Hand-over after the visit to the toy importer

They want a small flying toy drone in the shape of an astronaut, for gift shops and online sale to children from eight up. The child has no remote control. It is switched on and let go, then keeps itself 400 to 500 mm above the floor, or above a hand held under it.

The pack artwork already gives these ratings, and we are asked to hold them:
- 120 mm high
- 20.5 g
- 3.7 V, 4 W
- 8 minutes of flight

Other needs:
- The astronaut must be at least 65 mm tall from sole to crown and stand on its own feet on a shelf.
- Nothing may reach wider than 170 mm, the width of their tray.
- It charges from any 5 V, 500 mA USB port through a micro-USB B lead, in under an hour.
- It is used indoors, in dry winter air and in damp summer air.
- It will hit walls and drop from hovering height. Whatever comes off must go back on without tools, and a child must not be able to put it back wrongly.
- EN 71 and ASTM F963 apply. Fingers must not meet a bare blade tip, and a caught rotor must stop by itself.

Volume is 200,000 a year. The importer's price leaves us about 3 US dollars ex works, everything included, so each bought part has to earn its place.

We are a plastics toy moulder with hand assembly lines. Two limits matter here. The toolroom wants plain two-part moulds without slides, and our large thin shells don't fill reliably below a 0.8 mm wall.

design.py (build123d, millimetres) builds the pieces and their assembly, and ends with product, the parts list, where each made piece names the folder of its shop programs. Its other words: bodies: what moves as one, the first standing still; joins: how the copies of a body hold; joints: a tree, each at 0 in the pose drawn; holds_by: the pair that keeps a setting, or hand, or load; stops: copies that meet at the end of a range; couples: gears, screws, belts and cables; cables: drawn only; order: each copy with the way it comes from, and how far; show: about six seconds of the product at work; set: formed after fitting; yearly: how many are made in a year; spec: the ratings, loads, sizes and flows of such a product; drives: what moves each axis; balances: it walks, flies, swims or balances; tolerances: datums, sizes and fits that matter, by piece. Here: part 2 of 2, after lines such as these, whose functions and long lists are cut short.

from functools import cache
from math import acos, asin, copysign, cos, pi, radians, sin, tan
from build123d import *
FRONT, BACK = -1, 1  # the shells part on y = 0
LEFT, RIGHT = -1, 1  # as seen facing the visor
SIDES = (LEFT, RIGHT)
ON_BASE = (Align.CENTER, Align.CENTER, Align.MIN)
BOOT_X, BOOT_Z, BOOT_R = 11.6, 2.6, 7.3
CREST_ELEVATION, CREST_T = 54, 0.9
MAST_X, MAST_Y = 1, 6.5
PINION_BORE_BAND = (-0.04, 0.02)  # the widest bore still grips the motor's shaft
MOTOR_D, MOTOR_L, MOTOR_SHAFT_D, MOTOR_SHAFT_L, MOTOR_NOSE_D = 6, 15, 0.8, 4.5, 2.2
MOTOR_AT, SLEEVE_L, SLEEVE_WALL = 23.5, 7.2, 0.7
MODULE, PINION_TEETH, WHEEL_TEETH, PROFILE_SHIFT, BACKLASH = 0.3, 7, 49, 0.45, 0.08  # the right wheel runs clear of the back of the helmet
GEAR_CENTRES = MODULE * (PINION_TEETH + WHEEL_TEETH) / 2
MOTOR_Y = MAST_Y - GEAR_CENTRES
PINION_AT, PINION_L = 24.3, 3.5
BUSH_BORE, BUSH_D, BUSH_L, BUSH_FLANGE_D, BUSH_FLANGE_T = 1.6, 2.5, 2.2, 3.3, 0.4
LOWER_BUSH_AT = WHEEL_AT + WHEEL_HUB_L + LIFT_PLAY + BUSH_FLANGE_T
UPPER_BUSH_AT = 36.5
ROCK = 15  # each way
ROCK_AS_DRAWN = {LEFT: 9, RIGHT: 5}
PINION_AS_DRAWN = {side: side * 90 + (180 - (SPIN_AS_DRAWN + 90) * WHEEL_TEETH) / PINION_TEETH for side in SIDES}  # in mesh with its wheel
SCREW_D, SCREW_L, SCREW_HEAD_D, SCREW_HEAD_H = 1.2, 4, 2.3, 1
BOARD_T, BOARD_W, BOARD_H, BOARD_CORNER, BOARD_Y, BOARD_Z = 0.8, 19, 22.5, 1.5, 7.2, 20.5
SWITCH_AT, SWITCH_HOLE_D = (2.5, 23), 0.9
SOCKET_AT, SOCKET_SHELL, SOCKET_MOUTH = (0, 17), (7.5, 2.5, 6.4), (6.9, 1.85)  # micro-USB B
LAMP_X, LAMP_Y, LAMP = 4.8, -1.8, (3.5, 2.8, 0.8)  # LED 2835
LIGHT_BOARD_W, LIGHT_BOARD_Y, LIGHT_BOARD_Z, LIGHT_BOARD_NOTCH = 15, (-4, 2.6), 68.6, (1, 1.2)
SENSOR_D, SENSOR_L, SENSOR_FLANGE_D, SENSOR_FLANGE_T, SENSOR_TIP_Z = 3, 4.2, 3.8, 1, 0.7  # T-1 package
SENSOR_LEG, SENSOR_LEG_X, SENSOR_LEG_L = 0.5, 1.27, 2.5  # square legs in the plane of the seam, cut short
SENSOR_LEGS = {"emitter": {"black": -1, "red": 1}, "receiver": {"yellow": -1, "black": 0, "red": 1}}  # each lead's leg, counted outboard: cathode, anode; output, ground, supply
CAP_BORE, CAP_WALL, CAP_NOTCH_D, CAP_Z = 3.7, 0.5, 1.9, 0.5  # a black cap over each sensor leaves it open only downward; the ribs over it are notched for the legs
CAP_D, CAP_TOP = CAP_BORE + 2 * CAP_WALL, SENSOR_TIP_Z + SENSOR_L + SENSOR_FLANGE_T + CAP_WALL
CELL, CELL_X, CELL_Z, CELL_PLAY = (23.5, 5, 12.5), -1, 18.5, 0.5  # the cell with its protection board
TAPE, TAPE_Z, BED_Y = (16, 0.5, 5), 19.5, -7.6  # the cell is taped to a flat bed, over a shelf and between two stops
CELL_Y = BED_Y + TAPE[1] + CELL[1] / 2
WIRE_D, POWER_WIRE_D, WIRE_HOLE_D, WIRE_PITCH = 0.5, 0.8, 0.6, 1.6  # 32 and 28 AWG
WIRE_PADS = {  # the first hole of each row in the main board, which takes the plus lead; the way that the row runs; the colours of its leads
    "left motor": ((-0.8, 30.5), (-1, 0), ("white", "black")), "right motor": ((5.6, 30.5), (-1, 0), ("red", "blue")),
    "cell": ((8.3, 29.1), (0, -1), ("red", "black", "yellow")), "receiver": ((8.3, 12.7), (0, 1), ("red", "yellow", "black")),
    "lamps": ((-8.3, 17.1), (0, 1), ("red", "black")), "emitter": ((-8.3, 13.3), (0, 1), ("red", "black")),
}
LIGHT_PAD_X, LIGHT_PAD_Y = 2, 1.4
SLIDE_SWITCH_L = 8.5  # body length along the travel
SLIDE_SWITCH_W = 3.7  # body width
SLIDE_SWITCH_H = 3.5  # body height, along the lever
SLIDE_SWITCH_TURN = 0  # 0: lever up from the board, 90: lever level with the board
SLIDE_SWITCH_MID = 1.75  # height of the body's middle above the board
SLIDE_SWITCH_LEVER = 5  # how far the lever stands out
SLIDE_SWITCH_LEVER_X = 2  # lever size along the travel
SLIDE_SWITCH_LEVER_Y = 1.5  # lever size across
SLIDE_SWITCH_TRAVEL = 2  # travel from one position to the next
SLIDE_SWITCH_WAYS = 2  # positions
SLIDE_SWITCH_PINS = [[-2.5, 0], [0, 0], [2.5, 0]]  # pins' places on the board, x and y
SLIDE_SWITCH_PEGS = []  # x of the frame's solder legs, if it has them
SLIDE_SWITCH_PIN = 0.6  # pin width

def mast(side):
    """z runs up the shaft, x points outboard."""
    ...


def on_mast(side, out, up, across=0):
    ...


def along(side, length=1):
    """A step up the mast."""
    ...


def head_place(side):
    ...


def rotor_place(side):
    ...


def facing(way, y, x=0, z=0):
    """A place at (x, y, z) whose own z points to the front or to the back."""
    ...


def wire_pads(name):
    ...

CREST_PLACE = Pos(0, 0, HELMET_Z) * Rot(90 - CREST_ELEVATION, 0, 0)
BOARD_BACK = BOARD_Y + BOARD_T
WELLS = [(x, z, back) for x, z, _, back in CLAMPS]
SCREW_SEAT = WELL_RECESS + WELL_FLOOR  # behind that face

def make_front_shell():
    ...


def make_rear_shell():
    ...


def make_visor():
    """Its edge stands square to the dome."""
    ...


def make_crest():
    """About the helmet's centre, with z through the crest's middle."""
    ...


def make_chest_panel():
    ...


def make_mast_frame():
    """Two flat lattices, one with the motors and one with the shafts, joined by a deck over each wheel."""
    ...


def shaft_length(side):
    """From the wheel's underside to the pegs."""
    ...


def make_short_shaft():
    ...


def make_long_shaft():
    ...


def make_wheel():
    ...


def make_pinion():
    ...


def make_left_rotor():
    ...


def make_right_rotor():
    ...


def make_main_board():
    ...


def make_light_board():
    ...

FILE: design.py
# ---------------------------------------------------------------- bought parts

def make_motor_can():
    with BuildPart() as can:
        with Locations((0, 0, -MOTOR_L)):
            Cylinder(MOTOR_D / 2, MOTOR_L, align=ON_BASE)
        fillet(can.edges().group_by(Axis.Z)[-1], 0.4)
        Cylinder(MOTOR_NOSE_D / 2, 0.5, align=ON_BASE)
        with Locations((0, 0, -MOTOR_L)):
            Cylinder(MOTOR_D / 2 - 0.5, 0.8, mode=Mode.SUBTRACT)
        with Locations((0, 0, 0.5)):
            Hole(MOTOR_SHAFT_D / 2 + 0.03, MOTOR_L - 1.5)
    return can.part


def make_motor_shaft():
    with BuildPart() as shaft:
        with Locations((0, 0, 3 - MOTOR_L)):
            Cylinder(MOTOR_SHAFT_D / 2, MOTOR_SHAFT_L + MOTOR_L - 3, align=ON_BASE)
        chamfer(shaft.edges().group_by(Axis.Z)[-1], 0.1)
    return shaft.part


def make_bush():
    """The flange's inner face is z = 0."""
    with BuildPart() as bush:
        Cylinder(BUSH_D / 2, BUSH_L, align=ON_BASE)
        chamfer(bush.edges().group_by(Axis.Z)[-1], 0.15)
        with Locations((0, 0, -BUSH_FLANGE_T)):
            Cylinder(BUSH_FLANGE_D / 2, BUSH_FLANGE_T, align=ON_BASE)
        Hole(BUSH_BORE / 2)
    return bush.part


def make_screw():
    with BuildPart() as screw:
        Cylinder(SCREW_HEAD_D / 2, SCREW_HEAD_H, align=ON_BASE)
        fillet(screw.edges().group_by(Axis.Z)[-1], 0.4)
        with Locations((0, 0, -SCREW_L)):
            Cone(0.1, SCREW_D / 2, 1, align=ON_BASE)
        with Locations((0, 0, 1 - SCREW_L)):
            Cylinder(SCREW_D / 2, SCREW_L - 1, align=ON_BASE)
        with Locations((0, 0, SCREW_HEAD_H)), PolarLocations(0, 2, angular_range=180):
            Box(1.3, 0.3, 1.1, mode=Mode.SUBTRACT)
    return screw.part


def make_cell():
    with BuildPart() as cell:
        Box(*CELL)
        fillet(cell.edges().filter_by(Axis.X), 1.3)
    return cell.part


def make_foam_tape():
    with BuildPart() as tape:
        Box(*TAPE)
    return tape.part


def make_slide_switch_body():
    run = SLIDE_SWITCH_TRAVEL * (SLIDE_SWITCH_WAYS - 1)
    with BuildPart() as body:
        with Locations(Location((0, 0, SLIDE_SWITCH_MID), (SLIDE_SWITCH_TURN, 0, 0))):
            Box(SLIDE_SWITCH_L - 0.4, SLIDE_SWITCH_W - 0.4, SLIDE_SWITCH_H)  # base
            with Locations((0, 0, 0.4)):
                Box(SLIDE_SWITCH_L, SLIDE_SWITCH_W, SLIDE_SWITCH_H - 0.8)  # steel frame folded round it
            with Locations((0, 0, SLIDE_SWITCH_H / 2)):
                Box(SLIDE_SWITCH_LEVER_X + run + 0.2, SLIDE_SWITCH_LEVER_Y + 0.2, 2, mode=Mode.SUBTRACT)
        with Locations(*[(x, y, -1.2) for x, y in SLIDE_SWITCH_PINS]):
            Box(SLIDE_SWITCH_PIN, 0.4, 4)
        for x in SLIDE_SWITCH_PEGS:
            with Locations((x, 0, -1)):
                Box(0.3, 1.1, 4)
    return body.part


def make_slide_switch_lever():
    with BuildPart() as lever:
        with Locations(Location((-SLIDE_SWITCH_TRAVEL * (SLIDE_SWITCH_WAYS - 1) / 2, 0, SLIDE_SWITCH_MID), (SLIDE_SWITCH_TURN, 0, 0))):
            with Locations((0, 0, SLIDE_SWITCH_H / 2 - 0.95)):
                Box(SLIDE_SWITCH_LEVER_X, SLIDE_SWITCH_LEVER_Y, SLIDE_SWITCH_LEVER + 0.95, align=(Align.CENTER, Align.CENTER, Align.MIN))
    return lever.part


def make_charging_socket():
    with BuildPart() as socket:
        with BuildSketch() as shell_section:
            Rectangle(*SOCKET_SHELL[:2])
            chamfer(shell_section.vertices().group_by(Axis.Y)[0], 0.9)
        extrude(amount=SOCKET_SHELL[2])
        with BuildSketch(Plane.XY.offset(SOCKET_SHELL[2])) as mouth:
            Rectangle(*SOCKET_MOUTH)
            chamfer(mouth.vertices().group_by(Axis.Y)[0], 0.75)
            with Locations((0, 0.35)):
                Rectangle(5, 0.6, mode=Mode.SUBTRACT)  # tongue
        extrude(amount=-3.6, mode=Mode.SUBTRACT)
    return socket.part


def make_lamp():
    with BuildPart() as lamp:
        Box(*LAMP, align=ON_BASE)
        with BuildSketch(Plane.XY.offset(LAMP[2])):
            RectangleRounded(LAMP[0] - 0.6, LAMP[1] - 0.5, 0.4)
        extrude(amount=-0.1, mode=Mode.SUBTRACT)
    return lamp.part


def sensor(name):
    """Lens down, its tip on z = 0."""
    with BuildPart() as package:
        Cylinder(SENSOR_D / 2, SENSOR_L, align=ON_BASE)
        fillet(package.edges().group_by(Axis.Z)[0], SENSOR_D / 2 - 0.1)
        with Locations((0, 0, SENSOR_L)):
            Cylinder(SENSOR_FLANGE_D / 2, SENSOR_FLANGE_T, align=ON_BASE)
        with Locations(*[(leg * SENSOR_LEG_X, 0, SENSOR_L + SENSOR_FLANGE_T) for leg in SENSOR_LEGS[name].values()]):
            Box(SENSOR_LEG, SENSOR_LEG, SENSOR_LEG_L, align=ON_BASE)
    return package.part


def make_infrared_emitter():
    return sensor("emitter")


def make_infrared_receiver():
    return sensor("receiver")


def make_sensor_cap():
    """Mouth down on z = 0; its end is slit for the sensor's legs, and it goes on before the leads are soldered."""
    with BuildPart() as cap:
        Cylinder(CAP_D / 2, CAP_TOP - CAP_Z, align=ON_BASE)
        fillet(cap.edges().group_by(Axis.Z)[-1], CAP_WALL)
        Cylinder(CAP_BORE / 2, CAP_TOP - CAP_Z - CAP_WALL, align=ON_BASE, mode=Mode.SUBTRACT)
        with Locations((0, 0, CAP_TOP - CAP_Z)):
            Box(2 * SENSOR_LEG_X + SENSOR_LEG, SENSOR_LEG, 2 * CAP_WALL, mode=Mode.SUBTRACT)
    return cap.part


if __name__ == "__main__":
    wheel, pinion, can, motor_shaft = make_wheel(), make_pinion(), make_motor_can(), make_motor_shaft()
    bush, screw, lamp, cap = make_bush(), make_screw(), make_lamp(), make_sensor_cap()
    shaft_place = {side: head_place(side) * Pos(0, 0, -shaft_length(side)) for side in SIDES}
    motor_place = {side: mast(side) * Pos(0, -side * GEAR_CENTRES, MOTOR_AT) for side in SIDES}
    lamp_z = LIGHT_BOARD_Z + BOARD_T
    assembly = Compound(children=[
        Location() * make_front_shell(),  # Front shell-1
        Location() * make_rear_shell(),  # Rear shell-1
        Location() * make_visor(),  # Visor-1
        CREST_PLACE * make_crest(),  # Crest-1
        Location() * make_chest_panel(),  # Chest panel-1
        Location() * make_mast_frame(),  # Mast frame-1
        shaft_place[LEFT] * make_short_shaft(),  # Short shaft-1
        shaft_place[RIGHT] * make_long_shaft(),  # Long shaft-1
        *[shaft_place[side] * wheel for side in SIDES],  # Wheel
        *[mast(side) * Pos(0, 0, LOWER_BUSH_AT) * bush for side in SIDES],  # Bush
        *[mast(side) * Pos(0, 0, UPPER_BUSH_AT) * Rot(180, 0, 0) * bush for side in SIDES],  # Bush
        *[motor_place[side] * can for side in SIDES],  # Motor can
        *[motor_place[side] * motor_shaft for side in SIDES],  # Motor shaft
        *[motor_place[side] * Pos(0, 0, PINION_AT - MOTOR_AT) * Rot(0, 0, PINION_AS_DRAWN[side]) * pinion for side in SIDES],  # Pinion
        rotor_place(LEFT) * make_left_rotor(),  # Left rotor-1
        rotor_place(RIGHT) * make_right_rotor(),  # Right rotor-1
        facing(BACK, BOARD_Y, 0, BOARD_Z) * make_main_board(),  # Main board-1
        facing(BACK, BOARD_BACK, *SWITCH_AT) * make_slide_switch_body(),  # Switch body-1
        facing(BACK, BOARD_BACK, *SWITCH_AT) * make_slide_switch_lever(),  # Switch lever-1
        facing(BACK, BOARD_BACK, *SOCKET_AT) * make_charging_socket(),  # Charging socket-1
        Pos(0, 0, LIGHT_BOARD_Z) * make_light_board(),  # Light board-1
        Pos(-LAMP_X, LAMP_Y, lamp_z) * lamp,  # White LED-1
        Pos(LAMP_X, LAMP_Y, lamp_z) * lamp,  # Blue LED-1
        Pos(-BOOT_X, 0, SENSOR_TIP_Z) * make_infrared_emitter(),  # Infrared emitter-1
        Pos(BOOT_X, 0, SENSOR_TIP_Z) * make_infrared_receiver(),  # Infrared receiver-1
        *[Pos(side * BOOT_X, 0, CAP_Z) * cap for side in SIDES],  # Sensor cap
        Pos(CELL_X, CELL_Y, CELL_Z) * make_cell(),  # Cell-1
        Pos(0, BED_Y + TAPE[1] / 2, TAPE_Z) * make_foam_tape(),  # Foam tape-1
        *[facing(BACK, y + SCREW_SEAT, x, z) * screw for x, z, y in WELLS],  # Screw
    ])


# ---------------------------------------------------------------- the product

def peg_axis(side):
    return list((head_place(side) * Pos(1, 0, 0)).position - head_place(side).position)


def wire(d, colour, *stops):
    return {"d": d, "finish": f"{colour} plastic", "through": [["figure", list(point), list(way)] for point, way in stops]}


def into_board(pad):
    return ((pad[0], BOARD_Y, pad[1]), BACKWARD)


def leads(name):
    """Each hole of a row with its lead's colour and its place from the middle of the bundle."""
    colours = WIRE_PADS[name][2]
    return [(pad, colour, k - (len(colours) - 1) / 2) for k, (pad, colour) in enumerate(zip(wire_pads(name), colours))]


# All that is wired lies in the front shell. Each lead has a loop in the belly, so that it is soldered with the main board held 12 mm off its posts.
LOOP_Y = (-1, 4.3)  # between cell and board


def motor_wires(side):
    """White and black mark the motor that runs anticlockwise, red and blue the one that runs clockwise."""
    front, back = LOOP_Y
    return [
        wire(POWER_WIRE_D, colour, (on_mast(side, -2.4 * k * side, MOTOR_AT - MOTOR_L + 0.4, 1 - GEAR_CENTRES), along(side, -1)), ((pad[0], front, 27), DOWN),
             ((pad[0], front, 20), DOWN), ((pad[0], (front + back) / 2, 17.3), BACKWARD), ((pad[0], back, 20), UP), ((pad[0], back, pad[1] - 2.9), UP), into_board(pad))
        for pad, colour, k in leads(f"{NAME[side]} motor")
    ]


def lamp_wires():
    """They run down in front of the mast frame, which keeps them off the gears."""
    front = MOTOR_Y - 4
    return [
        wire(WIRE_D, colour, ((2 * k * LIGHT_PAD_X, LIGHT_PAD_Y, LIGHT_BOARD_Z), DOWN), ((2.4 * k, -3, 64.5), (0, -1, -0.5)), ((MAST_X + k, front, 58), DOWN), ((MAST_X + k, front, 32), DOWN),
             ((MAST_X + k, -2.5, 27), (0, 1, -0.2)), ((MAST_X + k, 1.5 + k, 21), DOWN), ((-2, 1.5 + 2 * k, 14.5), (-1, 0, 0)), ((pad[0] + 1, 3, pad[1] - 0.5), (-0.7, 1, 0.4)), into_board(pad))
        for pad, colour, k in leads("lamps")
    ]


def sensor_wires(side, name):
    front, back = LOOP_Y
    wires = []
    for pad, colour, k in leads(name):
        x, leg = side * (10.6 - 0.7 * k), side * (BOOT_X + SENSOR_LEGS[name][colour] * SENSOR_LEG_X)
        y = front + 3 * WIRE_D if colour == "yellow" else front  # it crosses behind the black lead
        wires.append(wire(WIRE_D, colour, ((leg, 0, CAP_TOP - CAP_WALL + SENSOR_LEG_L), UP), ((x, y, 14), UP), ((x, front, 20), UP),
                          ((x, (front + back) / 2, 22.5), BACKWARD), ((x, back - 0.3, 19.5), DOWN), into_board(pad)))
    return wires


def cell_wires():
    end = CELL_X + CELL[0] / 2
    return [
        wire(WIRE_D if colour == "yellow" else POWER_WIRE_D, colour, ((end, CELL_Y + k, CELL_Z + 4), (1, 0, 0)), ((end + 3, CELL_Y + 1 + k, CELL_Z + 0.5), DOWN),
             ((end + 3, 0.3, CELL_Z - 5 + k), BACKWARD), ((end + 2.8, 4.2 - k, CELL_Z), UP), ((end + 0.5, 3.8 - k, pad[1] - 2), (-0.8, 0.2, 1)), into_board(pad))
        for pad, colour, k in leads("cell")
    ]


def gearbox_steps(side):
    n, away = NUMBER[side], [0, 12, 0]
    return [
        {"put": [f"Bush-{n}"], "path": [along(side, -BUSH_L - 0.3), away]},
        {"put": [f"Bush-{n + 2}"], "path": [along(side, BUSH_L + 0.3), away]},
        {"put": [f"Wheel-{n}"], "from": [0, 1, 0], "travel": 14},  # onto a nest in the jig
        {"put": [SHAFT[side]], "from": along(side), "travel": shaft_length(side) + 3},  # down to its shoulder, then staked by a hot punch along its axis
        {"group": f"{NAME[side]} motor", "steps": [{"put": [f"Motor can-{n}", f"Motor shaft-{n}"]}, {"put": [f"Pinion-{n}"], "from": along(side), "travel": 5}]},
        {"put": [f"@{NAME[side]} motor"], "from": along(side, -1), "travel": MOTOR_L + MOTOR_SHAFT_L + 3},
    ]


def both(name, left, right):
    return {f"left {name}": left, f"right {name}": right}


NAME, NUMBER = {LEFT: "left", RIGHT: "right"}, {LEFT: 1, RIGHT: 2}
SHAFT, ROTOR = {LEFT: "Short shaft-1", RIGHT: "Long shaft-1"}, {LEFT: "Left rotor-1", RIGHT: "Right rotor-1"}
SENSOR = {LEFT: "Infrared emitter-1", RIGHT: "Infrared receiver-1"}
UP, DOWN, BACKWARD = (0, 0, 1), (0, 0, -1), (0, 1, 0)
FROM_BACK = {"from": [0, 1, 0], "travel": 40}
BLUE = "#a5dde6 plastic"
MOTOR = "coreless motor 6 x 15, shaft 0.8, 3.7 V, 60000 rpm, 1.2 ohm, sold in CW and CCW pairs"
SWITCH = "slide switch SPDT, 8.5 x 3.7, 2 mm travel, lever 5"

product = {
    "name": "Flying astronaut",
    "yearly": 200000,
    "pieces": {
        "Front shell": {"folder": "front_shell", "material": "ABS", "finish": BLUE},
        "Rear shell": {"folder": "rear_shell", "material": "ABS", "finish": BLUE},
        "Visor": {"folder": "visor", "material": "ABS", "finish": "gloss black plastic"},
        "Crest": {"folder": "crest", "material": "ABS", "finish": "chrome"},  # vacuum metallised
        "Chest panel": {"folder": "chest_panel", "material": "ABS", "finish": "chrome"},  # vacuum metallised
        "Mast frame": {"folder": "mast_frame", "material": "PA6", "finish": "#e9ebef plastic"},
        "Short shaft": {"folder": "short_shaft", "material": "acetal (POM)", "finish": "#e9ebef plastic", "set": True},
        "Long shaft": {"folder": "long_shaft", "material": "acetal (POM)", "finish": "#e9ebef plastic", "set": True},
        "Wheel": {"folder": "wheel", "material": "acetal (POM)", "finish": "white plastic"},
        "Pinion": {"folder": "pinion", "material": "PA6", "finish": "#efe9d8 plastic"},
        "Left rotor": {"folder": "left_rotor", "material": "PP", "finish": "white plastic"},
        "Right rotor": {"folder": "right_rotor", "material": "PP", "finish": "white plastic"},
        "Main board": {"folder": "main_board", "material": "FR4", "finish": "green"},
        "Light board": {"folder": "light_board", "material": "FR4", "finish": "white"},
        "Bush": {"bought": "flanged nylon plain bush 1.6 x 2.5 x 2.6, flange 3.3 x 0.4", "material": "PA6", "finish": "#efe9d8 plastic", "grams": 0.011},
        "Motor can": {"bought": MOTOR, "material": "steel, nickel plated", "finish": "nickel", "grams": 1.6},
        "Motor shaft": {"bought": MOTOR, "material": "stainless steel", "finish": "steel", "grams": 0.087},
        "Screw": {"bought": "TAPPING 1.2x4"},
        "Switch body": {"bought": SWITCH, "material": "zinc steel", "finish": "zinc steel", "grams": 0.24},
        "Switch lever": {"bought": SWITCH, "material": "pom", "finish": "black plastic", "grams": 0.04},
        "Charging socket": {"bought": "micro-USB B socket, upright, 5 V 1.8 A", "material": "stainless steel", "finish": "steel", "grams": 0.25},
        "White LED": {"bought": "LED 2835, warm white, 3 V 20 mA", "material": "plastic", "finish": "#f4b81c plastic", "grams": 0.02},
        "Blue LED": {"bought": "LED 2835, blue, 3 V 20 mA", "material": "plastic", "finish": "#eef0f6 plastic", "grams": 0.02},
        "Infrared emitter": {"bought": "infrared LED 3 mm, 940 nm, 1.3 V 50 mA", "material": "epoxy", "finish": "clear", "grams": 0.07},
        "Infrared receiver": {"bought": "infrared receiver 38 kHz in a 3 mm round package, 2.7 to 5.5 V", "material": "epoxy", "finish": "black plastic", "grams": 0.08},
        "Cell": {"bought": "lithium polymer pouch cell 501220, 3.7 V, 75 mAh, 30 C, charged at up to 2 C, three leads, with protection board and 10k thermistor", "material": "foil pouch, lithium polymer", "finish": "silver foil", "grams": 2.1},
        "Foam tape": {"bought": "double-sided foam tape 16 x 5 x 0.5", "material": "foam", "finish": "white foam", "grams": 0.01},
        "Sensor cap": {"bought": "black silicone end cap, bore 3.7, 6 long", "material": "silicone rubber", "finish": "black rubber", "grams": 0.05},
    },

    "bodies": {
        "figure": ["Front shell-1"],
        **{f"{NAME[side]} shaft": [SHAFT[side], f"Wheel-{n}"] for side, n in NUMBER.items()},
        **{f"{NAME[side]} rotor": [ROTOR[side]] for side in SIDES},
        **{f"{NAME[side]} armature": [f"Motor shaft-{n}", f"Pinion-{n}"] for side, n in NUMBER.items()},
        "slider": ["Switch lever-1"],
    },
    "joins": [
        *[[trim, "Front shell-1", "glue"] for trim in ("Visor-1", "Crest-1", "Chest panel-1", "Foam tape-1")],
        ["Foam tape-1", "Cell-1", "glue"],
        *[[f"Sensor cap-{n}", SENSOR[side], "press"] for side, n in NUMBER.items()],
        *[[f"Bush-{n}", "Mast frame-1", "glue"] for n in range(1, 5)],
        *[[f"Motor can-{n}", "Mast frame-1", how] for n in NUMBER.values() for how in ("press", "snap")],
        *[[f"Pinion-{n}", f"Motor shaft-{n}", "press"] for n in NUMBER.values()],
        *[[SHAFT[side], f"Wheel-{n}", "stake"] for side, n in NUMBER.items()],
        *[[ROTOR[side], SHAFT[side], "snap"] for side in SIDES],  # the jaws over the pegs, on which the rotor then rocks
        *[[part, "Main board-1", "solder"] for part in ("Switch body-1", "Charging socket-1")],
        *[[part, "Light board-1", "solder"] for part in ("White LED-1", "Blue LED-1")],
    ],
    # On their stops, at any angle of the shafts, the rotors clear each other and the masts.
    "joints": [
        *[{"name": f"{NAME[side]} spin", "type": "hinge", "on": "figure", "moves": f"{NAME[side]} shaft", "at": list(on_mast(side, 0, UPPER_BUSH_AT)), "axis": along(side)} for side in SIDES],
        *[{"name": f"{NAME[side]} rock", "type": "hinge", "on": f"{NAME[side]} shaft", "moves": f"{NAME[side]} rotor", "at": list(head_place(side).position), "axis": peg_axis(side),
           "range": [ROCK_AS_DRAWN[side] - ROCK, ROCK_AS_DRAWN[side] + ROCK], "holds_by": "load"} for side in SIDES],  # free: spinning levels the rotor, at rest it sinks onto a stop
        *[{"name": f"{NAME[side]} motor", "type": "hinge", "on": "figure", "moves": f"{NAME[side]} armature", "at": list(on_mast(side, 0, MOTOR_AT, -GEAR_CENTRES)), "axis": along(side)} for side in SIDES],
        {"name": "switch", "type": "slide", "on": "figure", "moves": "slider", "at": [SWITCH_AT[0], BOARD_BACK + SLIDE_SWITCH_MID, SWITCH_AT[1]], "axis": [-1, 0, 0], "range": [0, SLIDE_SWITCH_TRAVEL]},
    ],
    "stops": [{"joint": f"{NAME[side]} rock", "at": ROCK_AS_DRAWN[side] + way * ROCK, "between": [ROTOR[side], SHAFT[side]]} for side in SIDES for way in (-1, 1)],
    "couples": [{"follows": f"{NAME[side]} motor", "drive": f"{NAME[side]} spin", "ratio": -WHEEL_TEETH / PINION_TEETH, "between": [f"Pinion-{n}", f"Wheel-{n}"]} for side, n in NUMBER.items()],
    # Through 7 to 1 the motor gives 2.5 mN m at its rated 0.8 A. Hovering takes 1.9 mN m at 5,200 rpm: 0.62 A at 3.0 V, of which 0.46 W is heat.
    # Full thrust is 1.4 times the weight with 3.7 V at the motors, and 1.2 times with 3.35 V.
    "drives": [{"joint": f"{NAME[side]} spin", "by": [f"Motor can-{n}", f"Motor shaft-{n}"], "rated": 0.0025, "peak": 0.006, "speed": 6200 * 6, "brake": False} for side, n in NUMBER.items()],
    "tolerances": {"Pinion": {"features": [{"at": [0, 0, PINION_L / 2], "size": list(PINION_BORE_BAND)}]}},
    "balances": True,  # it flies
    # Cell rail, 3.7 V, 1.1 A hovering and 1.7 A at full thrust: cell -> red and black leads -> main board BT1.
    #   Left motor: MOSFET Q1 with diode D1, J2, white on plus. Right motor: Q2 with D2, J3, red on plus. Both MOSFETs are rated 5 A.
    #   Both return through the shunt R6. The controller starts them on a ramp, and stops them when one rotor or both are blocked:
    #   when for 0.1 s they draw 2.2 A, or 30% more than free rotors do at that duty and cell voltage.
    # Logic rail, 3.7 V, 50 mA: cell rail -> slide switch -> controller U1. Switched off, R1 and R2 pull both gates low and the motors stop.
    #   Emitter D3 in the left sole: U1 through R3. Receiver in the right sole: J4 to U1. Crown LEDs: J6 to the light board.
    # Charging rail, 5 V, 0.14 A: micro-USB socket J5 -> charger U2 -> cell. U2 reads the cell's thermistor on the yellow lead, and lights D5 beside the switch until the cell is full.
    #   While the plug is in, R8 holds the controller's current input high, so the motors can't start.
    "cables": [
        *motor_wires(LEFT), *motor_wires(RIGHT), *lamp_wires(), *cell_wires(),
        *sensor_wires(LEFT, "emitter"), *sensor_wires(RIGHT, "receiver"),
    ],
    "order": [
        {"put": ["Front shell-1"]},
        {"put": ["Visor-1"], **FROM_BACK},
        {"put": ["Crest-1"], "from": [0, -cos(radians(CREST_ELEVATION)), sin(radians(CREST_ELEVATION))], "travel": 8},
        {"put": ["Chest panel-1"], "from": [0, -1, 0], "travel": 15},
        {"put": ["Foam tape-1"], **FROM_BACK},
        {"put": ["Cell-1"], **FROM_BACK},
        *[{"group": f"{NAME[side]} sensor", "steps": [{"put": [SENSOR[side]]}, {"put": [f"Sensor cap-{n}"], "from": [0, 0, 1], "travel": 10}]} for side, n in NUMBER.items()],
        *[{"put": [f"@{NAME[side]} sensor"], **FROM_BACK} for side in SIDES],
        {"group": "lights", "steps": [{"put": ["Light board-1"]}, {"put": ["White LED-1", "Blue LED-1"], "from": [0, 0, 1], "travel": 5}]},
        {"put": ["@lights"], **FROM_BACK},
        {"group": "drive", "steps": [{"put": ["Mast frame-1"]}, *gearbox_steps(LEFT), *gearbox_steps(RIGHT)]},
        {"put": ["@drive"], **FROM_BACK},
        {"group": "board", "steps": [{"put": ["Main board-1"]}, {"put": ["Switch body-1", "Switch lever-1"], **FROM_BACK}, {"put": ["Charging socket-1"], **FROM_BACK}]},
        {"put": ["@board"], "from": [0, 1, 0], "travel": 12},
        {"put": ["Rear shell-1"], **FROM_BACK},
        {"put": [f"Screw-{n}" for n in range(1, len(WELLS) + 1)], **FROM_BACK},
        *[{"put": [ROTOR[side]], "from": list((rotor_place(side) * Pos(0, 0, 1)).position - rotor_place(side).position), "travel": 5} for side in SIDES],  # snapped on by the user
    ],
    "show": [
        {"move": {"switch": SLIDE_SWITCH_TRAVEL}, "seconds": 0.4},
        {"light": True, "seconds": 0.4},
        {"move": both("rock", ROCK_AS_DRAWN[LEFT] + ROCK, ROCK_AS_DRAWN[RIGHT] - ROCK), "seconds": 0.6},
        {"move": both("rock", ROCK_AS_DRAWN[LEFT] - ROCK, ROCK_AS_DRAWN[RIGHT] + ROCK), "seconds": 0.8},
        {"move": both("rock", ROCK_AS_DRAWN[LEFT], ROCK_AS_DRAWN[RIGHT]), "seconds": 0.4},
        {"move": both("spin", -360, 360), "seconds": 1.2},
        {"move": both("spin", -2520, 2520), "seconds": 2.8, "steady": True},
    ],
    "spec": {"grams": 20.5, "size": [None, None, 120], "volts": 3.7, "watts": 4, "run_hours": 0.13},
}
